We test phone apps for customers on real, unmodified phones, and we build our own test equipment. Operators now tap the screens by hand, which is slow and never the same twice. We need a desktop stylus gantry: a small robot that taps, swipes and presses the home button of one phone while a fixed camera watches the whole screen.

The screen answers only to something like a fingertip. The stylus must be able to leave the picture, and the phone must come out unmarked. The robot stands on a bench in a room at 15 to 30 °C and runs day and night, mostly unattended. Anyone nearby must be able to stop it with one blow of the hand. After a stop or a power cut it stays still until someone starts it again.

A small machine workshop builds it, with one fitter and hand tools. There is no budget for moulds or dies. It is a middle-priced machine: cost matters, but less than a lost night of tests.

| Need | Target or limit |
|---|---|
| Machines a year | 20 |
| Phone | 138.4 × 67.3 × 7.3 mm, corners R10, 148 g; rear camera stands out 1 mm; home button 9.5 mm from the near end |
| Reach | whole screen, and a parking place outside the picture |
| Repeatability of a touch | ±0.1 mm |
| Speed | 200 mm/s across the screen, 80 mm/s up and down |
| One tap, median | 0.5 s or less |
| Force | tap 0.5 to 1.5 N; home button at least 2 N; never above 4 N on the glass |
| Blow on the stop control | 100 N |
| Bench space, cables included | 450 × 450 mm, 300 mm high |
| Mass | 5 kg or less |
| Supply | 12 V DC, 45 W in steady tapping |
| Host computer | USB |

## Design

**What the phone asks for**

The forces on the phone are small, about 1 N in a tap. The hard cases are the stylus landing on something solid with the vertical motor at full force, and a night of moves without a lost step. Parts are sized for the first, motors for the second.

**1. The phone lies still and the stylus does all the moving**

A bed that carries the phone would need one axis less above it. But the phone would slide about in the camera's picture and would have to be gripped against every start and stop. So the phone rests in four corner clamps, and a gantry moves over it: X across the phone, Y along it, Z vertical.

**2. A long rod keeps the carriage out of the picture**

The tip stands 88.5 mm in front of the slide. With the tip at the phone's right edge, the foremost part of the slide, the rod's lock nut, is still about 11 mm left of its left edge. While the tip works on the screen, only a 5 mm rod and its small head cover it. A short stylus would put the whole carriage under the camera.

The tip covers 104 × 191 mm. At the near end of Y it stands 33 mm past the phone, which is the parking place; the camera is centred 17 mm toward the far end, so the picture ends sooner here. Y travel, a 70 mm carriage and two 10 mm bumpers take 281 mm, so the beam is 311 mm long and the base 300 mm square.

**3. The frame is also the track**

Rails, cross members, uprights and beam are 20 × 20 mm V-slot profile in 6063-T6, sawn to length. Acetal wheels run on its 45° faces. Steel guides on X and Y would need flat seats and a second set of parts. The lower wheels sit on eccentrics with 0.5 mm throw, which take out the play. Feet 30 mm high leave the lower gantry wheels 7.9 mm above the bench.

**4. A motor at each end of the gantry**

The rails are 280 mm apart, but the wheels on each end plate only 60 mm. With one motor, 1 N of drag at the other end would load the wheels with a couple of 280/60 = 4.7 N and skew the beam. So each end plate has its own motor and fixed belt.

- X: 0.28 N·m on a 6.37 mm pulley radius gives 44 N a motor, 88 N in all. I count on 60 % at speed, 53 N. Reaching 200 mm/s in 10 mm takes 2 m/s², or 3.4 N for about 1.7 kg.
- Y: 0.2 N·m gives 31 N, and 19 N at speed, against 1.5 N for about 0.73 kg.

The surplus guards against lost steps, because nothing measures position. Each belt lies in the profile's slot, passes under two wheels and over the pulley. About six teeth mesh on X and five and a half on Y.

**5. Rack and ball guide for the tap**

At 80 mm/s an 8 mm lead screw would turn 10 times a second, where a stepper is losing torque, and would need a coupling and its own bearing. A 17-tooth pinion of module 0.8 moves the slide 42.7 mm a turn, so it turns under twice a second. It gives 0.28 N·m / 6.8 mm = 41 N.

Wheels would be too loose here, because the rod multiplies any rocking. The slide runs on an MGN9H steel guide laid against two dowels. The pinion's 7 mm nose passes through a slot in the Z strip, and the slot's ends stop the travel at −11 and +4 mm.

**6. A sprung tip limits the force**

The plunger has 4 mm of travel. Its spring (0.4 mm wire, 2.7 mm mean diameter, 16 coils) has a rate of 70,000 × 0.4⁴ / (8 × 2.7³ × 16) = 0.71 N/mm and starts at 0.5 N. A tap 0.8 mm deep gives 1.1 N, and the home button, 3 mm deep, 2.6 N.

The plunger has 0.05 mm of play in a 12 mm guide, which lets the tip wander about ±0.05 mm. The conductive rubber pad has a flat face of 5.2 mm. It is earthed through plunger, spring, head, rod and flange, so the head's bore and threads must be kept free of anodising.

If the tip lands on a clamp and the motor stalls, the rod's M5 thread at the flange carries 41 N × 80.5 mm. On a 4 mm core that is about 520 MPa. Plain stainless bar would bend, so the rod is toughened 42CrMo4, which yields at about 900 MPa.

**7. Holding the phone without squeezing it**

Each clamp has a pocket with 0.15 mm play and a 2 mm rubber pad. The pads keep the rear camera 1 mm off the ledge and grip in a swipe. The home button lies 3 mm outside the line between the near pads. Pressing it tips the phone with 2.6 N × 3 mm = 8 N·mm, against about 80 N·mm from the phone's weight.

**8. Camera, electronics and stopping**

The camera hangs from a portal on the right, its lens 130 mm above the glass. The controller hangs under a folded tray in the left bay, with four stepper drivers. A latching stop button drops a relay that feeds the motors, and only the start button pulls it in again. The buttons stand outside the feet, so their box has a leg 1 mm off the bench to take the blow.

Sleeves in free loops carry the moving wires, except for the earth lead's last small loop to the slide. Each is tied or clipped at both ends, which is lighter than a drag chain. How long the wires last in bending has to be tested.

**Making twenty a year**

- Plates: 3 mm 6061-T6, laser-cut. Axle, pin and guide holes are finished in jigs, because they set the alignment.
- Tray: 5052, laser-cut and folded.
- Spacers, pinion, flange, rod, nose and plunger: turned; the pinion is then hobbed. Head and camera post: milled.
- Rack: laser-cut C45 with cut teeth. Belt shoes: laser-cut stainless spring strip.
- Tip spring: coiled stainless wire. Controller board: FR4, etched and assembled.
- Clamps and stop box: printed PETG, shaped to print without supports. Switch brackets: printed PA12.
- Bought: motors, belts, pulleys, wheels, guide, camera, drivers, switches and fasteners.

**Assembly and service**

1. Load slot nuts into the cross members and join them to the rails.
2. Build the carriage and roll it onto the beam. Thread the Y belt, then pin and screw on the end plates.
3. Roll the gantry on from the left, set the eccentrics, and thread the X belts.
4. Add feet, bumpers, controller, stop box, clamps, portal and camera.
5. Fit the stylus and tie the cables.
6. With the drivers off, push the gantry against both left bumpers to square it. Then press start and home.

The rubber tip pulls out, and the nose unscrews to free plunger and spring. Taking the carriage off in one piece means removing an end plate.

**Check against the brief**

- Phone: fits, with 0.15 mm play and 1 mm of air under its rear camera. Marks after long use: to be tested.
- Reach: met, to about 3 mm from the edge beside the clamps.
- Parking outside the picture: to be tested with the lens; the tip goes 33 mm past the phone's near end.
- Whole screen in the picture: to be tested.
- Repeatability: to be tested. The plunger alone uses half of it. The phone's 0.15 mm play to each side is more than all of it, so the clamps must be set closer.
- Speed: met on force, with the margins above; at 80 mm/s Z has 60 % of 41 N, or 25 N, against 1 N of weight.
- Tap time: to be tested. Down and up is 17 mm, or 0.21 s at full speed.
- Tap force: met, 1.1 N. It stays between 0.5 and 1.5 N over 1.4 mm of depth.
- Screen answers as to a fingertip: to be tested with the earthed pad.
- Home button: met, 2.6 N against 2 N, while the glass is less than 0.8 mm too low.
- 4 N limit: met at nominal sizes, 2.8 N with the slide at its bottom stop. This holds only while the glass is less than 0.7 mm too high, which has to be measured on each machine. Beyond that the plunger bottoms and the motor's 41 N reaches the phone, so such a machine needs a shorter slot in the Z strip.
- Blow on the stop button: to be tested.
- No restart by itself: met, by relay and start button. Without power only the Z motor's detent torque holds the slide, against 1 N × 6.8 mm = 7 N·mm: to be tested. If it slips, the slide needs a lifting spring.
- Bench space: met, about 380 × 400 × 240 mm with cable loops and 40 mm for the plugs, in 450 × 450 × 300 mm.
- Mass: met, 3.6 kg by estimate, against 5 kg.
- 12 V: met. 45 W: an estimate with nothing in hand; the motors' and drivers' losses must be added up, then tested.
- Day-and-night running: to be tested, above all the drivers' temperature in a room at 30 °C.
- USB: met, one socket for commands and one for the camera.
- Cost: not costed.

**Weak spots still open**

- X has one home switch, so a skewed gantry is not noticed and squaring is done by hand. The near rail must get a second switch.
- Off the phone the slide must stay up. At its lowest, the strip's foot is 69 mm above the bench, below the clamp screws' heads at 70.75 mm. The controller must be made to refuse lowering it there.

design.py (build123d, millimetres) builds the pieces and their assembly, and ends with product, the parts list, where each made piece names the folder of its shop programs. Part 1 of 3:

FILE: design.py
"""Phone-tapping gantry: two belt-driven axes on V-slot profile, a rack-driven slide with a sprung stylus, and a fixed camera."""
import math

from build123d import *


# ---- Threads and standard fasteners
PITCH = {2: 0.4, 3: 0.5, 4: 0.7, 5: 0.8}
CLEAR = {2: 2.4, 3: 3.4, 4: 4.5, 5: 5.5}
CAP_HEAD = {2: (3.8, 1.5), 3: (5.5, 2.5), 5: (8.5, 4)}  # ISO 4762: head diameter, key
BUTTON_HEAD = {3: (5.7, 1.65, 2), 4: (7.6, 2.2, 2.5), 5: (9.5, 2.75, 3)}  # ISO 7380: diameter, height, key
WASHER_T, SMALL_WASHER_T = 1, 0.5

# ---- 20 x 20 V-slot profile, series 6 slot
PROFILE, PROFILE_R, CORE_HOLE = 20, 1.5, 4.2
HALF = PROFILE / 2
SLOT_W, VEE_W, LIP, CAVITY_W, SLOT_DEPTH, SLOT_FLOOR_W = 6.2, 9.2, 1.8, 11, 6, 6.1
NUT_W, NUT_NECK, NUT_TOP, NUT_BOTTOM = 10, 6, 1, 4.5
NUT_BALL_R, NUT_BALL_AT, FLAT_NUT_BOTTOM = 1.1, 3.7, 3.5

# ---- Base and portal
BASE = 300
MEMBER_L = BASE - 2 * PROFILE
RAIL_Y = BASE / 2 - HALF
FOOT_H, FOOT_TOP_D, FOOT_D, FOOT_FLOOR = 30, 19, 16, 5
RAIL_Z = FOOT_H + HALF
DECK = FOOT_H + PROFILE
NEST_X, NEST_PITCH = 37.5, 71
MEMBER_X = (-RAIL_Y, -31, NEST_X, NEST_X + NEST_PITCH)
PORTAL_X, UPRIGHT_L = 137, 142
PORTAL_TOP = DECK + UPRIGHT_L
CAP_T = 3
GUSSET, GUSSET_W, GUSSET_T, GUSSET_RIB, GUSSET_HOLE = 20, 17, 3, 2, 12
CONNECTOR_LEG, CONNECTOR_SCREW = 19, 13
BUMPER_D, BUMPER_TOP_D, BUMPER_H, BUMPER_FLOOR, BUMPER_WASHER_D, BUMPER_SPACER, Y_BUMPER_SPACER = 10, 8.4, 5.5, 2.5, 14, 4, 3

# ---- Wheels: diameter, width, tread, bearing (bore, outside, width, inner ring)
TREAD, SHIM_T = 5.6, 1
WHEEL_D, WHEEL_W, BEARING = 24, 10.2, (5, 16, 5, 8.5)
MINI_D, MINI_W, MINI_BEARING = 15.2, 9, (5, 10, 4, 6.8)
RIB_H, RUNNING_GAP = 0.8, 0.02
AXLE_HOLE, ECCENTRIC_HOLE, THROW = 5.1, 7.2, 0.5
PRELOAD = 0.06  # the eccentrics press the tyres into the V
SPACER_L, SPACER_AF, SPACER_NOSE_D, SPACER_NOSE_L = 9, 8, 6.7, 1
COLLAR_D, COLLAR_L = 7.1, 2.5
WHEEL_RISE = HALF + WHEEL_D / 2 - (VEE_W - TREAD) / 2 - PRELOAD
MINI_RISE = HALF + MINI_D / 2 - (VEE_W - TREAD) / 2 - PRELOAD

# ---- NEMA 17 motors, GT2 belts and pulleys
MOTOR_W, MOTOR_HOLES, PILOT_D, PILOT_H, SHAFT_D, SHAFT_L, SHAFT_FLAT = 42.3, 31, 22, 2, 5, 24, 2
LONG_MOTOR, SHORT_MOTOR, MOTOR_CAP, MOTOR_CAP_R, STACK_CHAMFER, MOTOR_TAP, MOTOR_RECESS = 34, 30, 8, 6, 6, 4.5, 2.4
STACK = (MOTOR_W - 0.3) / 2
SOCKET_W, SOCKET_H, PLUG_H, PLUG_GRIP = 17, 4.5, 4, 0.06
PILOT_HOLE = PILOT_D + 0.3
BELT_PITCH, BELT_W, BELT_BACK, BELT_LAND, BELT_TOOTH = 2, 6, 0.38, 0.25, 0.75
BELT_T = BELT_BACK + BELT_LAND + BELT_TOOTH
TEETH, PULLEY_D, PULLEY_FACE, PULLEY_FLANGE, PULLEY_HUB = 20, 16, 7, 1.5, 7.5
PULLEY_R = TEETH * BELT_PITCH / math.tau
BELT_PINCH, BELT_TAIL, BELT_BEND, LOOP_FOOT = 0.3, 15, 2.5, 9
SHOE_L, SHOE_W, SHOE_T = 12, 5.8, 1  # its screw, at 0.3 N m, presses six teeth on the slot's floor with 300 N

# ---- Gantry (X axis); plate heights count from the rail's centre
GANTRY_X, X_RANGE = -70, (-15, 89)
PLATE_T, PLATE_R = 3, 3
BEAM_RISE, X_MOTOR_RISE, WHEEL_SPAN = 70, 30, 60
BEAM_Z = RAIL_Z + BEAM_RISE
BEAM_L = 2 * (RAIL_Y + SHIM_T / 2 + BEARING[2] + SHIM_T + SPACER_L)
BEAM_TAP = 14
BEAM_PIN_D, BEAM_PIN_L, BEAM_PIN_AT, BEAM_PIN_HOLE = 2, 8, 7.6, 6.5  # ISO 8752 spring pins in opposite corners of the profile clock the beam
BEAM_PINS = [(s * BEAM_PIN_AT, BEAM_RISE + s * BEAM_PIN_AT) for s in (-1, 1)]
END_W, END_BOTTOM, END_SHOULDER, TAB_W, TAB_TOP = 78, -29, 60, 47, 81
GUIDE_OFF, GUIDE_ALONG = HALF + 1.7, 7
GUIDE_HOLES = [(s * u, BEAM_RISE + v) for s in (-1, 1) for u, v in ((GUIDE_OFF, GUIDE_ALONG), (GUIDE_OFF, -GUIDE_ALONG), (GUIDE_ALONG, -GUIDE_OFF))]
CLIP_HOLE = (32.5, 52)
SPARE_HOLES = [(s * u, v) for s in (-1, 1) for u, v in (CLIP_HOLE, (CLIP_HOLE[0], 37), (33.5, -2))]
X_BELT_CLAMPS = (-140, 93)
X_BELT_ENDS = [x + s * (SHOE_L / 2 + BELT_BEND - 0.5) for s, x in zip((-1, 1), X_BELT_CLAMPS)]
BUMPER_X = [GANTRY_X + end + s * (END_W + BUMPER_D) / 2 for s, end in zip((-1, 1), X_RANGE)]  # on both rails

# ---- Carriage (Y axis); plate heights count from the beam's centre
CARRIAGE_Y, Y_RANGE = 61, (-163, 28)
CARRIAGE_W, CARRIAGE_BOTTOM, REAR_TOP, FRONT_TOP = 70, -24.5, 45.5, 90
MINI_SPAN, Y_MOTOR_RISE, MOTOR_GAP = 54, 25.5, 1.2
Z_MOTOR_RISE = Y_MOTOR_RISE + MOTOR_W + MOTOR_GAP
CARRIAGE_GAP = MINI_W + 2 * SPACER_L
TIE_HOLES = [(-25, v) for v in (37, 55, 75)]
Y_BELT_CLAMP, Y_BELT_TAIL_AT = 144, BEAM_L / 2 - 2
BUMPER_Y = [CARRIAGE_Y + end + s * (CARRIAGE_W + BUMPER_D) / 2 for s, end in zip((-1, 1), Y_RANGE)]

# ---- Slide (Z axis), on an MGN9H guide
Z_RANGE = (-11, 4)
BLOCK_L, BLOCK_STEEL, BLOCK_W, BLOCK_TOP, BLOCK_UNDER, BLOCK_HOLES, BLOCK_TAP, BLOCK_RISE = 39.9, 29.9, 20, 10, 2, (15, 16), 3, 10.5
GUIDE_L, GUIDE_W, GUIDE_H, GUIDE_PITCH = 60, 9, 6.5, 20
GUIDE_RISE = BLOCK_RISE + sum(Z_RANGE) / 2
DOWEL_D, DOWEL_L, DOWEL_OUT, DOWEL_SPAN = 2, 4, 1.2, 50  # the rail's side is laid against two ISO 2338 pins
STRIP_W, STRIP_TOP, STRIP_BOTTOM, STRIP_SLOT = 22, 89, -30, 8
# The pinion's nose is the pin in the strip's slot
MODULE, PINION_TEETH, PRESSURE_ANGLE, BACKLASH = 0.8, 17, 20, 0.04
PINION_R, TOOTH_PITCH, ADDENDUM, DEDENDUM = MODULE * PINION_TEETH / 2, math.pi * MODULE, MODULE, 1.25 * MODULE
PINION_AT, PINION_HUB_D, PINION_HUB_L, PINION_FACE, PIN_D = -0.5, 11, 5, 5, 7
PINION_L = SHAFT_L - PLATE_T - PINION_AT
RACK_T, RACK_INNER, RACK_BACK, RACK_BOTTOM, RACK_STEP, RACK_TOP, RACK_R = 5, 5, 13, 42, 58, 87.5, 0.8
RACK_GAPS = [Z_MOTOR_RISE + PINION_R * math.radians(90 % (360 / PINION_TEETH)) + k * TOOTH_PITCH for k in range(-3, 7)]
DOG_TO, DOG_TOP, DOG_H, RACK_EAR_TO, RACK_EAR_H = 23.5, 56, 6, 17.5, 8
RACK_TIE_HOLE = (RACK_EAR_TO - RACK_EAR_H / 2, RACK_TOP - RACK_EAR_H / 2)
PAD_W, PAD_L, PAD_PITCH, PAD_AT = 9, 18, 10, (8, 50.5)
PAD_HOLES = [(PAD_AT[0], PAD_AT[1] + s * PAD_PITCH / 2) for s in (1, -1)]

# ---- Stylus
ROD_RISE, ROD_D, REACH = -19, 5, 88.5
FLANGE_D, FLANGE_T, FLANGE_HOLES, HUB_D, FLANGE_L = 22, 2, 15, 9, 8
ROD_IN, ROD_THREAD, ROD_END_D, ROD_END_THREAD, ROD_END_IN, RELIEF = 6.5, 11, 4, 8, 4.3, 1.5
HEAD_BACK, HEAD_FRONT, HEAD_W, HEAD_UP, HEAD_DOWN, HEAD_EDGE, HEAD_HEEL = 8, 6, 10, 5.5, 5, 0.8, 1.8
NOSE_THREAD, NOSE_PITCH, NOSE_IN, NOSE_RELIEF, NOSE_RELIEF_D, NOSE_TAP, HEAD_BORE_L, VENT_D, VENT_AT = 7, 0.75, 4.5, 1.2, 5.9, 6, 9.5, 1.5, 3
HEAD_BORE = NOSE_THREAD - NOSE_PITCH
NOSE_D, NOSE_END_D, NOSE_L = 8.2, 5.7, 7.5
# The whole nose, 12 long, guides the plunger, which goes in with a film of PTFE oil
STEM_D, STEM_PLAY, STEM_OUT, PLUNGER_D, PLUNGER_T, POCKET_D, POCKET_L = 4.5, 0.05, 4.2, 5.5, 1, 3.3, 10
STEM_L, OVERTRAVEL = NOSE_IN + NOSE_L + STEM_OUT, HEAD_BORE_L - NOSE_IN - PLUNGER_T
SPRING_D, SPRING_WIRE, SPRING_COILS, SPRING_FREE = 3.1, 0.4, 16, 14.7  # 0.5 N at the touch, 1.1 N in a tap, 2.8 N on the home button with Z at its stop
SPRING_L = POCKET_L + OVERTRAVEL
TAP_DEPTH, BUTTON_DEPTH = 0.8, 3
TIP_D, TIP_L, TIP_EDGE = 6, 1.3, 0.4  # a flat face of 5.2, which spans a cell of the screen's sensor
TIP_SOCKET_D, TIP_SOCKET_L, TIP_STUD_L, TIP_GRIP = 2.5, 3.5, 3, 0.2
ROD_L = REACH - HEAD_BACK + ROD_END_IN - (FLANGE_L - ROD_IN)

# ---- Phone and its four corner clamps; clamp sizes count from the middle of the rail, at the phone's end
PHONE_L, PHONE_W, PHONE_T, PHONE_R, PHONE_X, NEST_PLAY = 138.4, 67.3, 7.3, 10, 76, 0.15
HOME_BUTTON_Y = 9.5 - PHONE_L / 2
BUMP_D, BUMP_H, BUMP_AT = 11, 1, (PHONE_W / 2 - 11.5, PHONE_L / 2 - 9)  # the rear camera
CLAMP_H, LEDGE_H, STEP_H, CLAMP_EDGE = 18, 6, 10, 1
REST_D, REST_H, RESTS = 5, 2, ((9.8, 15), (9.8, 15), (-4.5, 10), (-4.5, 19))  # rubber pads grip the phone and keep its camera off the ledge
GLASS = DECK + LEDGE_H + REST_H + PHONE_T
FIXED_SCREW, FIXED_SLOT = 8, (3.5, 9)
FIXED_BASE, FIXED_WALL, FIXED_BOSS = (-14, 12.5, -7.5, 20), (-14, 12.5, -7.5, 1), (-7, 7, -2, 15)
NEAR_SCREW, FAR_SCREW, CROSS_SLOT = -12, -5.5, (-6.5, 0.5)
NEAR_BASE = [(-7, -28), (12.5, -24), (12.5, -14), (4, 5), (4, 14), (-9, 14), (-17, 5), (-17, -6)]
NEAR_BOSS = [(-8, -19), (8, -19), (8, -24.9), (12.5, -24), (12.5, -14), (5, 0), (-4, 0), (-13, -5), (-13, -12)]
FAR_BASE = [(-13, -11), (10, -11), (15, -4), (15, 8), (4.5, 23), (-6, 23), (-13, 8)]
FAR_BOSS = [(-13, -11), (10, -11), (15, -4), (15, 8), (4.5, 23), (-2, 23), (-13, 2)]

# ---- Camera: 38 mm USB board with an M12 lens
CAMERA_X, CAMERA_Y, CAMERA_BOARD, CAMERA_HOLES, STANDOFF_L, PCB_T = 83, 17, 38, 28, 10, 1.6
LENS_STEPS = ((13.6, 2.6), (14, 9), (11.5, 4.5), (13.4, 4.3))  # diameter, length
POST_T, POST_W, POST_L, POST_HOLES, POST_TAP = 6, 28, 55, 14, 7
POST_X = PORTAL_X + HALF
ARM_Z, ARM_W, ARM_NOSE = PORTAL_TOP - PROFILE + POST_L, 36, 18
ARM_HOLE_X = POST_X + POST_T / 2 - CAMERA_X

# ---- Controller: a tray in the left bay with the board hanging under it
TRAY_T, TRAY_R, TRAY_L, TRAY_Y, TRAY_FOOT, TRAY_HOLES, TRAY_PLAY = 1.5, 1.5, 94, 3, 18, 70, 0.4
TRAY_X = (MEMBER_X[0] + MEMBER_X[1]) / 2
TRAY_W = MEMBER_X[1] - MEMBER_X[0] - PROFILE - 2 * TRAY_PLAY
TRAY_SPARE_HOLE = (-2, 42)
TRAY_TIE_HOLE = (-22, -42.5)
BOARD_SHIFT, BOARD_HOLES, BOARD_SPACER = -2, (70, 50), 5
BOARD_W, BOARD_L, BOARD_R, BOARD_HOLE_D = 79, 90, 2, 3.2
SOCKETS = {"X near": (-26.5, 39), "X far": (-9, 39), "Y": (9, 39), "Z": (26.5, 39), "X home": (33, -7), "Y home": (33, -15), "Z home": (33, -35),
           "Stylus": (21, -39), "Supply": (-33, -37), "Stop": (-30, -7), "Start": (-32, -17.5), "USB": (0, -45)}
GRID, DRIVER_W, DRIVER_L, DRIVER_PITCH, DRIVER_AT = 2.54, 15.2, 20.3, 18, 11  # StepStick modules, two rows of eight pins
SINK_W, SINK_H, SINK_FOOT, SINK_STEP, SINK_FIN, SINK_FINS, SINK_SHIFT = 14, 12, 9, 1.5, 1, 5, 2.5  # each sink stands off centre and leaves its driver's trimmer free
BOX_Y, BOX_L, BOX_W, BOX_TOP, BOX_BOTTOM, BOX_WALL, EAR, EAR_T = -68, 90, 34, 22, -22, 3, 13, 6
LEG_W, LEG_T, LEG_GAP, WINDOW_TOP = 16, 4.5, 1, 7
STOP_AT, STOP_D, STOP_TRAVEL, JACK_AT, JACK_D, USB_AT, USB_D, PANEL_DROP = 8, 16, 3, 31, 8, (-9, -30), 12, -4
STOP_KEY, START_AT, START_D, START_TRAVEL = 1.5, -19.5, 12, 1

# ---- Home switches: D2F hinge-lever microswitches. Each trips with its lever 6.8 from its holes, 0.5 before its axis meets the stop, where the lever has 0.75 left.
# On X and Y a bracket carries switch and bumper, and its guard stops the plate when the rubber has given GUARD_GAP.
SWITCH_L, SWITCH_H, SWITCH_T, SWITCH_HOLES, SWITCH_HOLE_UP = 12.8, 6.5, 5.8, 6.5, 1.5
PIVOT, PIVOT_R, LEVER_L, LEVER_W, LEVER_T, LEVER_UP = (-5.2, 4.4), 0.6, 12.4, 3.5, 0.3, 1.15
LEVER_FREE, LEVER_AT_STOP, LEVER_FLAT = 14, 3.5, 0  # degrees
SWITCH_BACK = PIVOT[1] + LEVER_L * math.sin(math.radians(LEVER_AT_STOP)) + LEVER_UP * math.cos(math.radians(LEVER_AT_STOP))
BRACKET_W, BRACKET_BACK, BRACKET_SCREW, BRACKET_ARM, BRACKET_ARM_BACK, BRACKET_PILOT = 14, -17, -12, 26, -8, 1.6
BRACKET_T, BRACKET_SWITCH = BUMPER_SPACER, (18.5, BUMPER_D / 2 - SWITCH_BACK)
GUARD_GAP, GUARD_AT, GUARD_W, GUARD_L, GUARD_H = 0.7, 9, 3, 10, 8.5
Z_SWITCH, Z_SWITCH_FLOAT, Z_SWITCH_SPACER = (28, DOG_TOP + Z_RANGE[1] + SWITCH_BACK), 1.2, 4

# ---- Sleeves and what holds them
Z_LOOM_D, Y_LOOM_D, X_SLEEVE_D, CAMERA_SLEEVE_D, EARTH_D = 9, 7.5, 6.5, 8.8, 1.5
# The camera's sleeve lies flat in the mouth of the near rail's slot: the braid round the lead, and a fold at each side (across, out of the face, radius)
BRAID_RIBS = [(-3, 1.3, 1.1), (0, 0.5, 2.05), (3, 1.3, 1.1)]
RAIL_TIES_X = (-15, -60, -100)
TIE_W, MOTOR_TIE_W, BAND_T, ARM_TIE_X = 2.5, 3.6, 0.9, 125
CLIP_W, CLIP_T, CLIP_BORE, CLIP_R, CLIP_OFF = 11, 1.5, 6.4, 4.2, 8.5
NEAR_CLIP_Y, FAR_CLIP_X, UNDER_CLIP_Y, ANCHOR_L, ANCHOR_BAR = -112, 112, 117, 8, (0, -2.3, 0.7)
MEMBER_TIE_Y = -15  # turns the carriage's looms along the left member, so that their loop swings clear of the stop button

X, Y, Z = Vector(1, 0, 0), Vector(0, 1, 0), Vector(0, 0, 1)
UP = (Align.CENTER, Align.CENTER, Align.MIN)
DOWN = (Align.CENTER, Align.CENTER, Align.MAX)


def frame(origin, z=Z, x=None):
    return Location(Plane(origin=origin, z_dir=z, x_dir=x))


def span(x0, x1, y0, y1):
    return [(x0, y0), (x1, y0), (x1, y1), (x0, y1)]


def grid(across, along, x=0, y=0):
    return [(x + i * across / 2, y + j * along / 2) for j in (1, -1) for i in (-1, 1)]


def mirrored(half):
    return half + [(-u, v) for u, v in reversed(half)]


def turned(outline):
    with BuildPart() as part:
        with BuildSketch(Plane.XZ):
            Polygon(*outline, align=None)
        revolve(axis=Axis.Z)
    return part.part


def hexagon(across_flats):
    with BuildSketch() as sketch:
        RegularPolygon(across_flats / 2, 6, major_radius=False)
    return sketch.sketch


# ======== Profiles

def profile_section():
    floor, vee = HALF - SLOT_DEPTH, (VEE_W - SLOT_W) / 2
    slot = [(SLOT_FLOOR_W / 2, floor), (CAVITY_W / 2, floor + (CAVITY_W - SLOT_FLOOR_W) / 2), (CAVITY_W / 2, HALF - LIP),
            (SLOT_W / 2, HALF - LIP), (SLOT_W / 2, HALF - vee), (VEE_W / 2, HALF)]
    with BuildSketch() as section:
        RectangleRounded(PROFILE, PROFILE, PROFILE_R)
        with PolarLocations(0, 4):
            Polygon(*mirrored(slot), align=None, mode=Mode.SUBTRACT)
        Circle(CORE_HOLE / 2, mode=Mode.SUBTRACT)
    return section.sketch


def make_profile(length):
    section = profile_section()
    with BuildPart() as part:
        extrude(section, amount=length / 2, both=True)
    return part.part


def make_rail():
    return make_profile(BASE)


def make_cross_member():
    return make_profile(MEMBER_L)


def make_upright():
    return make_profile(UPRIGHT_L)


BEAM_PIN_HOLES = [frame((s * BEAM_PIN_AT, -end * s * BEAM_PIN_AT, end * BEAM_L / 2), end * Z) for end in (-1, 1) for s in (-1, 1)]


def make_beam():
    stock = make_profile(BEAM_L)
    with BuildPart() as part:
        add(stock)
        with Locations((0, 0, (BEAM_L - BEAM_TAP) / 2), (0, 0, (BEAM_TAP - BEAM_L) / 2)):
            Cylinder(5 / 2, BEAM_TAP, mode=Mode.SUBTRACT)  # M5
        with Locations(*BEAM_PIN_HOLES):
            Cylinder(BEAM_PIN_D / 2, BEAM_PIN_HOLE, align=DOWN, mode=Mode.SUBTRACT)
    return part.part


# ======== Plates

def axles(wheel_span, rise):
    """Upper axles, lower axles, and the holes of the lower axles' eccentrics."""
    return ([(s * wheel_span / 2, rise) for s in (-1, 1)], [(s * wheel_span / 2, -rise) for s in (-1, 1)],
            [(s * (wheel_span / 2 + THROW), -rise) for s in (-1, 1)])


def drive_holes(wheel_span, rise, motor_rise):
    """The holes for four wheels and a NEMA 17 motor, by diameter."""
    upper, _, eccentrics = axles(wheel_span, rise)
    return [(AXLE_HOLE, upper), (ECCENTRIC_HOLE, eccentrics), (PILOT_HOLE, [(0, motor_rise)]), (CLEAR[3], grid(MOTOR_HOLES, MOTOR_HOLES, 0, motor_rise))]


def make_plate(outline, holes, slots=(), corner=PLATE_R):
    """holes: (diameter, places); slots: (width, travel, centre), upright."""
    with BuildPart() as part:
        with BuildSketch() as sketch:
            Polygon(*outline, align=None)
            fillet(sketch.vertices(), corner)
            for diameter, places in holes:
                with Locations(*places):
                    Circle(diameter / 2, mode=Mode.SUBTRACT)
            for width, travel, centre in slots:
                with Locations(centre):
                    SlotCenterToCenter(travel, width, rotation=90, mode=Mode.SUBTRACT)
        extrude(amount=PLATE_T)
    return part.part


def make_end_plate():
    outline = mirrored([(END_W / 2, END_BOTTOM), (END_W / 2, END_SHOULDER), (TAB_W / 2, END_SHOULDER), (TAB_W / 2, TAB_TOP)])
    holes = [(CLEAR[5], [(0, BEAM_RISE)]), (BEAM_PIN_D, BEAM_PINS), (3, GUIDE_HOLES), (CLEAR[4], SPARE_HOLES)]  # six M3 screws cradle the beam while it is pinned and screwed
    return make_plate(outline, drive_holes(WHEEL_SPAN, WHEEL_RISE, X_MOTOR_RISE) + holes)


def make_rear_plate():
    holes = [(CLEAR[3], [(u, TIE_HOLES[0][1]) for u in (TIE_HOLES[0][0], -TIE_HOLES[0][0])])]
    return make_plate(span(-CARRIAGE_W / 2, CARRIAGE_W / 2, CARRIAGE_BOTTOM, REAR_TOP), drive_holes(MINI_SPAN, MINI_RISE, Y_MOTOR_RISE) + holes)


GUIDE_SCREWS = [(0, GUIDE_RISE + k * GUIDE_PITCH) for k in (-1, 0, 1)]
DOWELS = [((GUIDE_W + DOWEL_D) / 2, GUIDE_RISE + s * DOWEL_SPAN / 2) for s in (-1, 1)]
Z_SWITCH_HOLES = [(Z_SWITCH[0] + s * SWITCH_HOLES / 2, Z_SWITCH[1]) for s in (-1, 1)]
BLOCK_SCREWS = grid(*BLOCK_HOLES, 0, BLOCK_RISE)
FLANGE_SCREWS = [(0, ROD_RISE + s * FLANGE_HOLES / 2) for s in (1, -1)]
ARM_SCREWS = [(ARM_HOLE_X, s * POST_HOLES / 2) for s in (-1, 1)]


def make_front_plate():
    holes = [(3, GUIDE_SCREWS), (DOWEL_D, DOWELS), (CLEAR[3], TIE_HOLES)]  # M3 for the MGN9 rail
    slots = [(CLEAR[2], 2 * Z_SWITCH_FLOAT, p) for p in Z_SWITCH_HOLES]  # to set the switch
    return make_plate(span(-CARRIAGE_W / 2, CARRIAGE_W / 2, CARRIAGE_BOTTOM, FRONT_TOP), drive_holes(MINI_SPAN, MINI_RISE, Z_MOTOR_RISE) + holes, slots)


def make_z_strip():
    low, high = Z_RANGE
    slot = (STRIP_SLOT, high - low + PIN_D - STRIP_SLOT, (0, Z_MOTOR_RISE - (low + high) / 2))  # its ends meet the pinion's nose
    return make_plate(span(-STRIP_W / 2, STRIP_W / 2, STRIP_BOTTOM, STRIP_TOP), [(CLEAR[3], BLOCK_SCREWS + PAD_HOLES), (3, FLANGE_SCREWS)], [slot])


def make_rack_pad():
    """Spreads the load of the rack's two screws, which sit close to the strip's edge."""
    return make_plate(span(-PAD_W / 2, PAD_W / 2, -PAD_L / 2, PAD_L / 2), [(CLEAR[3], [(0, s * PAD_PITCH / 2) for s in (-1, 1)])], corner=1)


def rack_blank():
    """A bar with a foot for its screws, a dog for the home switch and an ear for the earth lead's tie."""
    tips, dog, ear = PINION_R - ADDENDUM, DOG_TOP - DOG_H, RACK_TOP - RACK_EAR_H
    with BuildSketch() as blank:
        Polygon((RACK_INNER, RACK_BOTTOM), (RACK_BACK, RACK_BOTTOM), (RACK_BACK, dog), (DOG_TO, dog), (DOG_TO, DOG_TOP), (RACK_BACK, DOG_TOP), (RACK_BACK, ear), (RACK_EAR_TO, ear),
                (RACK_EAR_TO, RACK_TOP), (tips, RACK_TOP), (tips, RACK_STEP + tips - RACK_INNER), (RACK_INNER, RACK_STEP), align=None)
        fillet(blank.vertices(), RACK_R)
    return blank.sketch


def make_z_rack():
    """Lies behind the strip, in its coordinates. Its mesh is set in the play of its screws, and greased."""
    blank = rack_blank()
    flank = lambda u: (TOOTH_PITCH / 2 + BACKLASH) / 2 + (PINION_R - u) * math.tan(math.radians(PRESSURE_ANGLE))
    tip, root = PINION_R - ADDENDUM, PINION_R + DEDENDUM
    with BuildPart() as part:
        extrude(blank, amount=RACK_T)
        with BuildSketch():
            with Locations(*[(0, v) for v in RACK_GAPS]):
                Polygon((tip, -flank(tip)), (root, -flank(root)), (root, flank(root)), (tip, flank(tip)), align=None)
        extrude(amount=RACK_T, mode=Mode.SUBTRACT)
        with Locations(*PAD_HOLES):
            Hole(3 / 2)  # M3
        with Locations(RACK_TIE_HOLE):
            Hole(CLEAR[3] / 2)
    return part.part


def make_belt_shoe():
    with BuildPart() as part:
        with BuildSketch():
            RectangleRounded(SHOE_L, SHOE_W, 1)
        extrude(amount=SHOE_T)
    return part.part


def make_camera_arm():
    holes = [(CLEAR[2], grid(CAMERA_HOLES, CAMERA_HOLES)), (CLEAR[3], ARM_SCREWS)]
    return make_plate(span(-ARM_NOSE, ARM_HOLE_X + POST_T / 2 + 1, -ARM_W / 2, ARM_W / 2), holes, corner=1)


def make_camera_post():
    """Lies with its length along y; y = 0 is the crossbeam's slot."""
    with BuildPart() as part:
        with Locations((0, POST_L / 2 - HALF)):
            Box(POST_W, POST_L, POST_T, align=UP)
        with Locations(Pos(0, 0, POST_T)), GridLocations(POST_HOLES, 1, 2, 1):
            Hole(CLEAR[5] / 2)
        with Locations(*[frame((s * POST_HOLES / 2, POST_L - HALF, POST_T / 2), Y) for s in (-1, 1)]):
            Cylinder(3 / 2, POST_TAP, align=DOWN, mode=Mode.SUBTRACT)  # M3
            Cylinder((3 - PITCH[3]) / 2, POST_TAP + 2, align=DOWN, mode=Mode.SUBTRACT)
    return part.part


def make_tray():
    """A hat section: its feet go under the two members of the left bay."""
    wall, foot = TRAY_W / 2, -PROFILE
    half = [(wall - TRAY_T, 0), (wall - TRAY_T, foot - TRAY_T), (wall + TRAY_FOOT, foot - TRAY_T), (wall + TRAY_FOOT, foot), (wall, foot), (wall, TRAY_T)]
    with BuildPart() as part:
        with BuildSketch(Plane.XZ) as section:
            Polygon(*mirrored(half), align=None)
            for radius, corners in ((TRAY_R, (half[0], half[4])), (TRAY_R + TRAY_T, (half[1], half[5]))):
                fillet([v for v in section.vertices() if any(math.dist((abs(v.X), v.Y), c) < 0.01 for c in corners)], radius)
        extrude(amount=TRAY_L / 2, both=True)
        with Locations(*grid(*BOARD_HOLES, BOARD_SHIFT), TRAY_SPARE_HOLE):
            Hole(CLEAR[3] / 2)
        with Locations(TRAY_TIE_HOLE):
            Hole(CLEAR[4] / 2)
        with GridLocations(MEMBER_X[1] - MEMBER_X[0], TRAY_HOLES, 2, 2):
            Hole(CLEAR[5] / 2)
    return part.part


def make_controller_board():
    with BuildPart() as part:
        with BuildSketch():
            RectangleRounded(BOARD_W, BOARD_L, BOARD_R)
            with GridLocations(*BOARD_HOLES, 2, 2):
                Circle(BOARD_HOLE_D / 2, mode=Mode.SUBTRACT)
        extrude(amount=PCB_T)
    return part.part


# ======== Turned and milled pieces

def make_spacer(throw=0.0):
    """The nose bears on a bearing's inner ring only. The hexagon's axis lies throw from the bore."""
    section = hexagon(SPACER_AF)
    with BuildPart() as part:
        extrude(Pos(throw, 0) * section, amount=SPACER_L - SPACER_NOSE_L)
        Cylinder(SPACER_NOSE_D / 2, SPACER_L, align=UP)
        if throw:
            with Locations((throw, 0)):
                Cylinder(COLLAR_D / 2, COLLAR_L, align=DOWN)
        Hole(AXLE_HOLE / 2)
    return part.part


def make_eccentric_spacer():
    return make_spacer(THROW)


def pinion_section():
    """Involute teeth, the first one on the x axis."""
    angle = math.radians(PRESSURE_ANGLE)
    base, tip, root, involute = PINION_R * math.cos(angle), PINION_R + ADDENDUM, PINION_R - DEDENDUM, lambda a: math.tan(a) - a
    half = lambda r: (TOOTH_PITCH / 2 - BACKLASH) / (2 * PINION_R) + involute(angle) - involute(math.acos(min(base / r, 1)))
    flank = lambda radii, side: [(r * math.cos(half(r)), side * r * math.sin(half(r))) for r in radii]
    radii, foot = [base + (tip - base) * (k / 4) ** 2 for k in range(5)], root - ADDENDUM / 2
    with BuildSketch() as tooth:
        with BuildLine():
            for side in (-1, 1):
                Spline(*flank(radii, side))
            Polyline(*flank([base, foot], -1), *flank([foot, base], 1))
            ThreePointArc(*flank([tip], -1), (tip, 0), *flank([tip], 1))
        make_face()
    with BuildSketch() as section:
        Circle(root)
        with PolarLocations(0, PINION_TEETH):
            add(tooth.sketch)
    return section.sketch


PINION_SCREWS = [frame((0, 0, PINION_HUB_L / 2), way) for way in (-X, Y)]  # the first bears on the shaft's flat


def make_z_pinion():
    """Hub, teeth and nose in one piece; its nose is set flush with the shaft's end."""
    teeth = pinion_section()
    with BuildPart() as part:
        Cylinder(PINION_HUB_D / 2, PINION_HUB_L, align=UP)
        extrude(Pos(0, 0, PINION_HUB_L) * teeth, amount=PINION_FACE, dir=Z)
        Cylinder(PIN_D / 2, PINION_L, align=UP)
        chamfer(part.edges().sort_by(Axis.Z)[-1], 0.3)
        Hole(SHAFT_D / 2)
        Cone(SHAFT_D / 2 + 0.3, SHAFT_D / 2, 0.3, align=UP, mode=Mode.SUBTRACT)
        with Locations(*PINION_SCREWS):
            Cylinder(3 / 2, PINION_HUB_D / 2, align=UP, mode=Mode.SUBTRACT)  # M3
    return part.part


def make_stylus_flange():
    with BuildPart() as part:
        Cylinder(FLANGE_D / 2, FLANGE_T, align=UP)
        Cylinder(HUB_D / 2, FLANGE_L, align=UP)
        chamfer(part.edges().sort_by(Axis.Z)[-1], 0.4)
        Hole(ROD_D / 2)  # M5
        with GridLocations(1, FLANGE_HOLES, 1, 2):
            Hole(CLEAR[3] / 2)
    return part.part


ROD_RELIEF_D = ROD_END_D - 1


def make_stylus_rod():
    """M5 at z = 0, M4 with a relief at the other end."""
    r, end, shoulder, lead = ROD_D / 2, ROD_END_D / 2, ROD_L - ROD_END_THREAD, 0.5
    return turned([(0, 0), (r - lead, 0), (r, lead), (r, shoulder), (ROD_RELIEF_D / 2, shoulder), (ROD_RELIEF_D / 2, shoulder + RELIEF),
                   (end, shoulder + RELIEF), (end, ROD_L - lead), (end - lead, ROD_L), (0, ROD_L)])


def make_tip_block():
    """The origin is where the rod's axis meets the plunger's."""
    with BuildPart() as part:
        with BuildSketch(Plane.XZ) as side:
            Polygon(*span(-HEAD_BACK, HEAD_FRONT, -HEAD_DOWN, HEAD_UP), align=None)
            fillet(side.vertices().group_by(Axis.Y)[-1], HEAD_EDGE)
            fillet(side.vertices().group_by(Axis.Y)[0], HEAD_HEEL)
        extrude(amount=HEAD_W / 2, both=True)
        with Locations((0, 0, -HEAD_DOWN)):
            Cylinder(HEAD_BORE / 2, HEAD_BORE_L, align=UP, mode=Mode.SUBTRACT)
            Cylinder(NOSE_THREAD / 2, NOSE_TAP, align=UP, mode=Mode.SUBTRACT)  # M7 x 0.75
        with Locations(frame((0, 0, 0), -X)):
            Cylinder(ROD_END_D / 2, HEAD_BACK, align=UP, mode=Mode.SUBTRACT)  # M4
        with Locations(frame((0, 0, VENT_AT), Y)):
            Cylinder(VENT_D / 2, HEAD_W / 2, align=UP, mode=Mode.SUBTRACT)
    return part.part


def make_tip_nose():
    """The plunger runs in its bore, and the plunger's collar rests on its top."""
    bore, thread, relief, lead, mouth = STEM_D / 2, NOSE_THREAD / 2, NOSE_RELIEF_D / 2, 0.4, 0.15
    return turned([(bore, -NOSE_L), (NOSE_END_D / 2, -NOSE_L), (NOSE_D / 2, 0), (relief, 0), (relief, NOSE_RELIEF), (thread, NOSE_RELIEF),
                   (thread, NOSE_IN - lead), (thread - lead, NOSE_IN), (bore + mouth, NOSE_IN), (bore, NOSE_IN - mouth)])


def make_plunger():
    """The spring stands in its pocket, the collar ends its travel both ways, and the socket takes the rubber tip's stud."""
    stem, lead, socket, floor = (STEM_D - STEM_PLAY) / 2, 0.3, TIP_SOCKET_L - STEM_L, PLUNGER_T - POCKET_L
    return turned([(0, socket), (TIP_SOCKET_D / 2, socket), (TIP_SOCKET_D / 2, -STEM_L), (stem - lead, -STEM_L), (stem, lead - STEM_L), (stem, 0),
                   (PLUNGER_D / 2, 0), (PLUNGER_D / 2, PLUNGER_T), (POCKET_D / 2, PLUNGER_T), (POCKET_D / 2, floor), (0, floor)])


def make_ring(bore, outside, length):
    with BuildPart() as part:
        Cylinder(outside / 2, length, align=UP)
        Hole(bore / 2)
    return part.part


def make_tip_spring():
    return make_ring(SPRING_D - 2 * SPRING_WIRE, SPRING_D, SPRING_L)


# ======== Printed pieces

def make_clamp(rail_x, way, base, walls, slot):
    """A stepped corner with a ledge under the phone. Sizes run toward the phone's middle: way is 1 at its near end, -1 at its far end."""
    with BuildPart() as part:
        for outlines, height in (([base], STEP_H), (walls, CLAMP_H)):
            with BuildSketch() as level:
                for outline in outlines:
                    Polygon(*[(u, way * v) for u, v in outline][::way], align=None)
                fillet(level.vertices(), CLAMP_EDGE)
            extrude(amount=height)
        with BuildSketch(Plane.XY.offset(LEDGE_H)):
            with Locations((PHONE_X - rail_x, way * PHONE_L / 2)):
                RectangleRounded(PHONE_W + 2 * NEST_PLAY, PHONE_L + 2 * NEST_PLAY, PHONE_R)
        extrude(amount=CLAMP_H, mode=Mode.SUBTRACT)
        (u0, v0), (u1, v1) = slot
        with BuildSketch():
            SlotCenterPoint(((u0 + u1) / 2, way * (v0 + v1) / 2), (u1, way * v1), CLEAR[5])
        extrude(amount=CLAMP_H, mode=Mode.SUBTRACT)
    return part.part


def make_left_clamp(way):
    return make_clamp(MEMBER_X[2], way, span(*FIXED_BASE), [span(*FIXED_WALL), span(*FIXED_BOSS)], [(0, v) for v in FIXED_SLOT])


def make_near_left_clamp():
    return make_left_clamp(1)


def make_far_left_clamp():
    return make_left_clamp(-1)


def make_near_right_clamp():
    return make_clamp(MEMBER_X[3], 1, NEAR_BASE, [NEAR_BOSS], [(u, NEAR_SCREW) for u in CROSS_SLOT])


def make_far_right_clamp():
    return make_clamp(MEMBER_X[3], -1, FAR_BASE, [FAR_BOSS], [(u, FAR_SCREW) for u in CROSS_SLOT])


def make_switch_bracket():
    """Lies on a profile's face, with the slot along y; the bumper stands at the origin, and the plate comes from +y."""
    front = BUMPER_D / 2 - GUARD_GAP
    with BuildPart() as part:
        with BuildSketch() as plan:
            Polygon((-BRACKET_W / 2, BRACKET_BACK), (BRACKET_W / 2, BRACKET_BACK), (BRACKET_W / 2, BRACKET_ARM_BACK), (BRACKET_ARM, BRACKET_ARM_BACK), (BRACKET_ARM, front), (-BRACKET_W / 2, front), align=None)
            fillet(plan.vertices(), 2)
        extrude(amount=BRACKET_T)
        with Locations((GUARD_AT, front - GUARD_L / 2)):
            Box(GUARD_W, GUARD_L, GUARD_H, align=UP)
        with Locations((0, 0), (0, BRACKET_SCREW)):
            Hole(CLEAR[3] / 2)
        with Locations(BRACKET_SWITCH), GridLocations(SWITCH_HOLES, 1, 2, 1):
            Hole(BRACKET_PILOT / 2)
    return part.part


def make_stop_box():
    """Open underneath and toward the frame, so that a socket spanner goes straight onto each nut. A leg meets the bench when the button is struck; x = 0 is the frame's outer face and z = 0 its slot."""
    with BuildPart() as part:
        with BuildSketch(Plane.XY.offset(BOX_BOTTOM)) as plan:
            Polygon(*span(-BOX_W, 0, -BOX_L / 2, BOX_L / 2), align=None)
            fillet(plan.vertices().group_by(Axis.X)[0], 4)
        extrude(amount=BOX_TOP - BOX_BOTTOM)
        with Locations((-EAR_T / 2, 0, BOX_TOP)):
            Box(EAR_T, BOX_L + 2 * EAR, BOX_TOP + HALF, align=DOWN)
        with BuildSketch(Plane.XY.offset(BOX_BOTTOM)):
            with Locations((-BOX_W / 2, 0)):
                RectangleRounded(BOX_W - 2 * BOX_WALL, BOX_L - 2 * BOX_WALL, 1.6)
        extrude(amount=BOX_TOP - BOX_BOTTOM - BOX_WALL, mode=Mode.SUBTRACT)
        with Locations((0, 0, WINDOW_TOP)):
            Box(2 * EAR_T, BOX_L - 2 * BOX_WALL, WINDOW_TOP - BOX_BOTTOM, align=DOWN, mode=Mode.SUBTRACT)
        with Locations((BOX_WALL - LEG_T / 2 - BOX_W, STOP_AT, BOX_TOP)):
            Box(LEG_T, LEG_W, BOX_TOP + RAIL_Z - LEG_GAP, align=DOWN)
        with Locations((-BOX_W / 2, STOP_AT + STOP_D / 2, BOX_TOP)):
            Box(STOP_KEY + 0.4, 2 * STOP_KEY, BOX_WALL, align=DOWN, mode=Mode.SUBTRACT)
        holes = [*[(frame((-BOX_W / 2, y, BOX_TOP)), d) for y, d in ((STOP_AT, STOP_D), (START_AT, START_D))],
                 (frame((-BOX_W, JACK_AT, PANEL_DROP), -X), JACK_D), *[(frame((-BOX_W, y, PANEL_DROP), -X), USB_D) for y in USB_AT]]
        for place, diameter in holes:
            with Locations(place):
                Cylinder(diameter / 2 + 0.2, BOX_WALL, align=DOWN, mode=Mode.SUBTRACT)
        with Locations(*[frame((0, s * (BOX_L + EAR) / 2, 0), X) for s in (-1, 1)]):
            Cylinder(CLEAR[5] / 2, EAR_T, align=DOWN, mode=Mode.SUBTRACT)
    return part.part


# ======== Bought: fasteners

def make_screw(d, length, head, key=0.0, top=0.0):
    """head: its outline from the shank outward and up; key: the hexagon socket in the face at top."""
    lead, socket = 0.12 * d, hexagon(key) if key else None
    blank = turned([(0, -length), (d / 2 - lead, -length), (d / 2, lead - length), (d / 2, 0), *head])
    with BuildPart() as part:
        add(blank)
        if key:
            extrude(Pos(0, 0, top) * socket, amount=-0.4 * d, mode=Mode.SUBTRACT)
    return part.part


def make_cap_screw(d, length):
    head, key = CAP_HEAD[d]
    return make_screw(d, length, [(head / 2, 0), (head / 2, 0.9 * d), (head / 2 - 0.1 * d, d), (0, d)], key, d)


def make_set_screw(d, length):
    return make_screw(d, length, [(0, 0)], d / 2)


def make_domed_screw(d, length, head, height):
    with BuildPart() as part:
        with BuildSketch(Plane.XZ):
            with BuildLine():
                Polyline((0.22 * head, height), (0, height), (0, -length), (0.38 * d, -length), (d / 2, 0.12 * d - length), (d / 2, 0), (head / 2, 0), (head / 2, 0.15 * height))
                RadiusArc((head / 2, 0.15 * height), (0.22 * head, height), -0.55 * head)
            make_face()
        revolve(axis=Axis.Z)
    return part.part


def make_button_screw(d, length):
    head, height, key = BUTTON_HEAD[d]
    blank, socket = make_domed_screw(d, length, head, height), hexagon(key)
    with BuildPart() as part:
        add(blank)
        extrude(Pos(0, 0, height) * socket, amount=-0.6 * height, mode=Mode.SUBTRACT)
    return part.part


def make_pan_screw(d, length, head, height):
    blank = make_domed_screw(d, length, head, height)
    with BuildPart() as part:
        add(blank)
        with Locations(Pos(0, 0, height), Pos(0, 0, height) * Rot(0, 0, 90)):
            Box(head / 2, head / 8, height / 2, align=DOWN, mode=Mode.SUBTRACT)
    return part.part


def make_nut(d, across_flats, height, collar=0.0):
    section = hexagon(across_flats)
    with BuildPart() as part:
        extrude(section, amount=height)
        if collar:
            with Locations((0, 0, height)):
                Cone(0.47 * across_flats, 0.4 * across_flats, collar, align=UP)
        Hole(d / 2)
    return part.part


def make_dowel():
    r, lead = DOWEL_D / 2, 0.2
    return turned([(0, 0), (r - lead, 0), (r, lead), (r, DOWEL_L - lead), (r - lead, DOWEL_L), (0, DOWEL_L)])


def make_spring_pin():
    """As fitted: it springs against its holes."""
    r, wall, lead = BEAM_PIN_D / 2 + 0.02, 0.4, 0.2
    blank = turned([(r - wall, 0), (r - lead, 0), (r, 2 * lead), (r, BEAM_PIN_L - 2 * lead), (r - lead, BEAM_PIN_L), (r - wall, BEAM_PIN_L)])
    with BuildPart() as part:
        add(blank)
        with Locations((r, 0)):
            Box(2 * r, 0.1, BEAM_PIN_L, align=UP, mode=Mode.SUBTRACT)
    return part.part


def slot_section(bottom=NUT_BOTTOM):
    """What slides in a slot and bears under its lips; y = 0 is the profile's face."""
    side = NUT_W / 2
    return mirrored([(side - 1.2, -bottom), (side, 1.2 - bottom), (side, -LIP), (NUT_NECK / 2, -LIP), (NUT_NECK / 2, -NUT_TOP)])


def make_slot_nut(d, flat=False):
    """A sprung ball keeps it where it is put; the flat one has room under it for a belt and its shoe."""
    with BuildPart() as part:
        with BuildSketch(Plane.YZ):
            Polygon(*slot_section(FLAT_NUT_BOTTOM if flat else NUT_BOTTOM), align=None)
        extrude(amount=NUT_W / 2, both=True)
        if not flat:
            with Locations((NUT_BALL_AT, 0, NUT_BALL_R - SLOT_DEPTH)):
                Sphere(NUT_BALL_R)
        Hole(d / 2)
    return part.part


def make_inner_connector():
    """One leg runs along x in a rail's slot, the other along y in a member's; the origin is their inside corner."""
    with BuildPart() as part:
        with BuildSketch(Plane((-NUT_BOTTOM, 0, 0), x_dir=-Z, z_dir=X)):
            Polygon(*slot_section(), align=None)
        extrude(amount=CONNECTOR_LEG + NUT_BOTTOM)
        with BuildSketch(Plane((0, 0.3, 0), x_dir=Z, z_dir=Y)):
            Polygon(*slot_section(), align=None)
        extrude(amount=CONNECTOR_LEG)
        with Locations((-(NUT_TOP + NUT_BOTTOM) / 2, -1, 0)):
            Box(NUT_BOTTOM - NUT_TOP, 4, NUT_NECK)
        with Locations(frame((CONNECTOR_SCREW, 0, 0), Y), frame((0, CONNECTOR_SCREW, 0), X)):
            Cylinder(5 / 2, NUT_BOTTOM, align=DOWN, mode=Mode.SUBTRACT)
    return part.part


def make_gusset():
    with BuildPart() as part:
        with BuildSketch(Plane.XZ):
            Polygon((0, 0), (GUSSET, 0), (GUSSET, GUSSET_T), (GUSSET_T, GUSSET), (0, GUSSET), align=None)
        extrude(amount=GUSSET_W / 2, both=True)
        with Locations((GUSSET_T, 0, GUSSET_T)):
            Box(GUSSET, GUSSET_W - 2 * GUSSET_RIB, GUSSET, align=(Align.MIN, Align.CENTER, Align.MIN), mode=Mode.SUBTRACT)
        with Locations(Pos(GUSSET_HOLE, 0, 0), frame((0, 0, GUSSET_HOLE), X)):
            Cylinder(CLEAR[5] / 2, GUSSET_T, align=UP, mode=Mode.SUBTRACT)
    return part.part


def make_end_cap():
    with BuildPart() as part:
        with BuildSketch():
            RectangleRounded(PROFILE, PROFILE, PROFILE_R)
        extrude(amount=CAP_T)
        chamfer(part.edges().group_by(Axis.Z)[-1], 0.6)
        Cylinder(CORE_HOLE / 2 + 0.03, 6, align=DOWN)
        with PolarLocations(HALF - LIP / 2, 4):
            Box(LIP - 0.2, SLOT_W - 0.2, 1.5, align=DOWN)
    return part.part


def make_foot():
    return turned([(CLEAR[5] / 2, 0), (FOOT_TOP_D / 2, 0), (FOOT_D / 2, FOOT_H - 1), (FOOT_D / 2 - 1, FOOT_H), (5.25, FOOT_H), (5.25, FOOT_FLOOR), (CLEAR[5] / 2, FOOT_FLOOR)])


def make_phone_pad():
    """z = 0 is its adhesive face."""
    return turned([(0, 0), (0, -REST_H), (0.42 * REST_D, -REST_H), (REST_D / 2, 0)])


def make_bumper():
    return turned([(CLEAR[3] / 2, 0), (BUMPER_D / 2, 0), (BUMPER_D / 2, BUMPER_FLOOR + 0.5), (BUMPER_TOP_D / 2, BUMPER_H), (3, BUMPER_H), (3, BUMPER_FLOOR), (CLEAR[3] / 2, BUMPER_FLOOR)])


# ======== Bought: wheels, guide, motors, belts

def make_tyre(diameter, width, bearing):
    """The turning part of a V-slot wheel; its flanks are at 45 degrees."""
    seat = bearing[1] / 2
    side = [(seat - RIB_H, SHIM_T / 2), (seat, SHIM_T / 2), (seat, width / 2), (diameter / 2 - (width - TREAD) / 2, width / 2), (diameter / 2, TREAD / 2)]
    return turned(side + [(r, -z) for r, z in reversed(side)])

def make_wheel_core(bearing):
    """A wheel's two ball bearings and the shim between them, as its fixed part"""
    bore, outside, width, inner = bearing
    face, seat, rib, shield, sunk = SHIM_T / 2 + width, outside / 2 - RUNNING_GAP, SHIM_T / 2 + RUNNING_GAP, (inner + outside) / 4 + 0.2, 0.3
    side = [(seat - RIB_H, rib), (seat, rib), (seat, face), (shield, face), (shield, face - sunk), (inner / 2, face - sunk), (inner / 2, face), (bore / 2, face)]
    return turned(side + [(r, -z) for r, z in reversed(side)])


def guide_section(play=0.0):
    side, groove = GUIDE_W / 2 + play, GUIDE_H - 2
    return mirrored([(side, 0), (side, groove - 0.9), (side - 0.9, groove), (side, groove + 0.9), (side, GUIDE_H + play)])


def make_guide_rail():
    with BuildPart() as part:
        with BuildSketch(Plane.XZ):
            Polygon(*guide_section(), align=None)
        extrude(amount=GUIDE_L / 2, both=True)
        with Locations(Pos(0, 0, GUIDE_H)), GridLocations(1, GUIDE_PITCH, 1, 3):
            CounterBoreHole(3.5 / 2, 3, 3.5)
    return part.part


def make_guide_block():
    with BuildPart() as part:
        for length, inset in ((BLOCK_STEEL, 0), (BLOCK_L, 0.3)):  # the steel body, and its end caps
            with BuildSketch(Plane.XZ):
                Polygon(*span(inset - BLOCK_W / 2, BLOCK_W / 2 - inset, BLOCK_UNDER, BLOCK_TOP - inset), align=None)
                Polygon(*guide_section(0.03), align=None, mode=Mode.SUBTRACT)
            extrude(amount=length / 2, both=True)
        with Locations(Pos(0, 0, BLOCK_TOP)), GridLocations(*BLOCK_HOLES, 2, 2):
            Hole(3 / 2, BLOCK_TAP)
    return part.part


def motor_sections():
    """The end caps' corners are round, the laminations' are chamfered."""
    with BuildSketch() as cap:
        RectangleRounded(MOTOR_W, MOTOR_W, MOTOR_CAP_R)
    with BuildSketch() as stack:
        Rectangle(2 * STACK, 2 * STACK)
        chamfer(stack.vertices(), STACK_CHAMFER)
    return cap.sketch, stack.sketch


def make_motor(length):
    """NEMA 17: the face is at z = 0, the shaft points to +z and the socket to +y."""
    cap, stack = motor_sections()
    with BuildPart() as part:
        extrude(cap, amount=-MOTOR_CAP)
        extrude(Pos(0, 0, -MOTOR_CAP) * stack, amount=2 * MOTOR_CAP - length)
        extrude(Pos(0, 0, -length) * cap, amount=MOTOR_CAP)
        chamfer(part.edges().group_by(Axis.Z)[0], 0.6)
        Cylinder(PILOT_D / 2, PILOT_H, align=UP)
        with Locations((0, MOTOR_W / 2 + SOCKET_H / 2 - 0.5, -length)):
            Box(SOCKET_W, SOCKET_H + 1, MOTOR_CAP + 1, align=UP)
        with Locations((0, MOTOR_W / 2 + SOCKET_H / 2, 2 - length)):
            Box(SOCKET_W - 2, SOCKET_H, MOTOR_CAP - 2, align=UP, mode=Mode.SUBTRACT)
        Hole(SHAFT_D / 2 + 0.03)
        with Locations((0, 0, -MOTOR_CAP)):
            Cylinder(PILOT_D / 2 + 0.2, length - 2 * MOTOR_CAP, align=DOWN, mode=Mode.SUBTRACT)
        with GridLocations(MOTOR_HOLES, MOTOR_HOLES, 2, 2):
            Hole(3 / 2)
        with Locations((0, 0, -length)):
            Cylinder(4.5, 2, align=UP, mode=Mode.SUBTRACT)
            with GridLocations(MOTOR_HOLES, MOTOR_HOLES, 2, 2):
                Cylinder(3.1, MOTOR_RECESS, align=UP, mode=Mode.SUBTRACT)
    return part.part


def make_rotor(length):
    with BuildPart() as part:
        with Locations((0, 0, SHAFT_L)):
            Cylinder(SHAFT_D / 2, SHAFT_L + length - 1.5, align=DOWN)
        with Locations((0, 0, -MOTOR_CAP - 0.05)):
            Cylinder(PILOT_D / 2, length - 2 * MOTOR_CAP - 0.1, align=DOWN)
        with Locations((-SHAFT_FLAT - 1, 0, PILOT_H + 1)):
            Box(2, SHAFT_D, SHAFT_L, align=UP, mode=Mode.SUBTRACT)
    return part.part


def make_motor_plug():
    """JST PHR-6; y = 0 is the mouth of the socket."""
    with BuildPart() as part:
        with Locations((0, -SOCKET_H / 2, 0)):
            Box(SOCKET_W - 2 + PLUG_GRIP, SOCKET_H, MOTOR_CAP - 2)
        with Locations((0, PLUG_H / 2, 0)):
            Box(SOCKET_W + 1, PLUG_H, MOTOR_CAP - 1)
        with Locations(frame((0, PLUG_H, 0), Y, X)), GridLocations(2, 1, 6, 1):
            Box(1.5, 2.5, 1, align=DOWN, mode=Mode.SUBTRACT)
    return part.part


TOOTH_R = 0.55
TOOTH_AT = BELT_LAND + BELT_TOOTH - TOOTH_R
PULLEY_SCREWS = [frame((0, 0, -(PULLEY_FACE + PULLEY_HUB) / 2), way) for way in (-X, Y)]


def make_pulley():
    """z = 0 is the middle of the belt."""
    with BuildPart() as part:
        with BuildSketch():
            Circle(PULLEY_R - BELT_LAND)
            with PolarLocations(PULLEY_R - TOOTH_AT, TEETH):
                Circle(TOOTH_R + 0.03, mode=Mode.SUBTRACT)
        extrude(amount=PULLEY_FACE / 2, both=True)
        with Locations((0, 0, PULLEY_FACE / 2)):
            Cylinder(PULLEY_D / 2, PULLEY_FLANGE, align=UP)
        with Locations((0, 0, -PULLEY_FACE / 2)):
            Cylinder(PULLEY_D / 2, PULLEY_HUB, align=DOWN)
        Hole(SHAFT_D / 2)
        with Locations(*PULLEY_SCREWS):
            Cylinder(3 / 2, PULLEY_D, align=UP, mode=Mode.SUBTRACT)
    return part.part


def make_belt(path, tooth_at):
    """path: the pitch line, with the teeth on its right; tooth_at: a place on it where a tooth stands."""
    length, start = path.length, path.param_at_point(tooth_at) * path.length
    places = [s / length for k in range(-400, 400) if 0.7 <= (s := start + k * BELT_PITCH) < length - 0.7]
    right = lambda u: path.tangent_at(u).cross(Z)
    teeth = [path.position_at(u) + right(u) * TOOTH_AT for u in places]
    bands = []
    for edge in path.edges():
        side = lambda u, off: edge.position_at(u) + edge.tangent_at(u).cross(Z) * off
        curve = lambda off: Edge.make_line(side(0, off), side(1, off)) if edge.geom_type == GeomType.LINE else Edge.make_three_point_arc(side(0, off), side(0.5, off), side(1, off))
        bands.append(Face(Wire([curve(BELT_LAND), Edge.make_line(side(1, BELT_LAND), side(1, -BELT_BACK)), curve(-BELT_BACK), Edge.make_line(side(0, -BELT_BACK), side(0, BELT_LAND))])))
    with BuildPart() as part:
        with BuildSketch():
            add(bands)
            with Locations(*teeth):
                Circle(TOOTH_R)
        extrude(amount=BELT_W / 2, both=True, dir=Z)
    return part.part


def tangents(circles):
    """The straight runs from one circle (x, y, radius) to the next; a negative radius is passed anticlockwise."""
    runs = []
    for (x0, y0, r0), (x1, y1, r1) in zip(circles, circles[1:]):
        heading = math.atan2(y1 - y0, x1 - x0) + math.asin((r1 - r0) / math.hypot(x1 - x0, y1 - y0))
        left = Vector(-math.sin(heading), math.cos(heading))
        runs.append((Vector(x0, y0) + left * r0, Vector(x1, y1) + left * r1))
    return runs


def wrapped(circles, closed=False):
    """A belt's or a tie's line round the circles."""
    runs, edges = tangents(circles + circles[:closed]), []
    for (a, b), (c, _) in zip(runs, runs[1:] + [runs[0] if closed else runs[-1][::-1]]):
        edges.append(Edge.make_line(a, b))
        if (c - b).length > 0.001:
            edges.append(Edge.make_tangent_arc(b, (b - a).normalized(), c))
    return Wire(edges)


def belt_path(wraps, start, end):
    return wrapped([(*start, 0), *wraps, (*end, 0)])


BELT_FLOOR = HALF - SLOT_DEPTH + BELT_LAND + BELT_TOOTH


# An open belt is one length; its run in the slot and the loop that travels with the pulley are two pieces here
def make_belt_loop(wheel_d, wheel_span, rise, motor_rise):
    """Under one wheel, over the pulley and under the other; the origin is the profile's centre under the pulley."""
    wheel, foot = -(wheel_d / 2 + BELT_BACK), (wheel_span / 2 + LOOP_FOOT, BELT_FLOOR + BELT_T)
    wraps = [(-wheel_span / 2, rise, wheel), (0, motor_rise, PULLEY_R), (wheel_span / 2, rise, wheel)]
    return make_belt(belt_path(wraps, (-foot[0], foot[1]), foot), (0, motor_rise + PULLEY_R))


def make_x_belt():
    """Its ends turn up round the shoes, where pliers can draw it tight, and are cut flush with the rail."""
    (left, right), height = X_BELT_ENDS, BELT_FLOOR + BELT_BEND
    path = belt_path([(left + BELT_BEND, height, -BELT_BEND), (right - BELT_BEND, height, -BELT_BEND)], (left, HALF), (right, HALF))
    return make_belt(path, (X_BELT_CLAMPS[0], BELT_FLOOR))


def make_y_belt():
    """Its near tail turns up behind the end plate."""
    path = belt_path([(BELT_BEND - Y_BELT_TAIL_AT, BELT_FLOOR + BELT_BEND, -BELT_BEND)], (-Y_BELT_TAIL_AT, HALF + BELT_TAIL), (Y_BELT_TAIL_AT, BELT_FLOOR))
    return make_belt(path, (-Y_BELT_CLAMP, BELT_FLOOR))


# ======== Bought: electrics, phone

def make_switch():
    """D2F: the screws are on the x axis and the lever faces +y."""
    with BuildPart() as part:
        with Locations((0, SWITCH_H / 2 - SWITCH_HOLE_UP, 0)):
            Box(SWITCH_L, SWITCH_H, SWITCH_T, align=UP)
        with Locations((0, -SWITCH_HOLE_UP - 1.5, SWITCH_T / 2)), GridLocations(5.08, 1, 3, 1):
            Box(0.9, 3, 0.5)
        with Locations((*PIVOT, SWITCH_T / 2)):
            Cylinder(PIVOT_R + 0.03, LEVER_W + 0.06, mode=Mode.SUBTRACT)
            Box(1.5 * PIVOT_R, 2 * PIVOT_R, LEVER_W + 0.06, align=(Align.CENTER, Align.MIN, Align.CENTER), mode=Mode.SUBTRACT)
        with GridLocations(SWITCH_HOLES, 1, 2, 1):
            Hole(2.1 / 2)
    return part.part


def make_switch_lever():
    """The origin is its pivot."""
    half, under = LEVER_T / 2, LEVER_UP - LEVER_T
    with BuildPart() as part:
        with BuildSketch():
            Circle(PIVOT_R)
            Polygon((half, 0), (half, under), (LEVER_L, under), (LEVER_L, LEVER_UP), (-half, LEVER_UP), (-half, 0), align=None)
        extrude(amount=LEVER_W / 2, both=True)
    return part.part


def make_stop_switch():
    """A key under its collar keeps it from turning when the button is twisted free."""
    body = turned([(0, -28), (7, -28), (7, -10), (STOP_D / 2, -10), (STOP_D / 2, 0), (9.5, 0), (9.5, 4), (4.03, 4), (4.03, -2), (0, -2)])
    with BuildPart() as part:
        add(body)
        with Locations((0, STOP_D / 2 + 0.4)):
            Box(STOP_KEY, STOP_KEY, 2, align=DOWN)
    return part.part


def make_start_switch():
    return turned([(0, -15), (4.5, -15), (4.5, -10), (START_D / 2, -10), (START_D / 2, 0), (7, 0), (7, 1.5), (4.03, 1.5), (4.03, -2), (0, -2)])


def make_start_knob():
    return turned([(0, START_TRAVEL - 2), (4, START_TRAVEL - 2), (4, 2), (3.5, 2.5), (0, 2.5)])
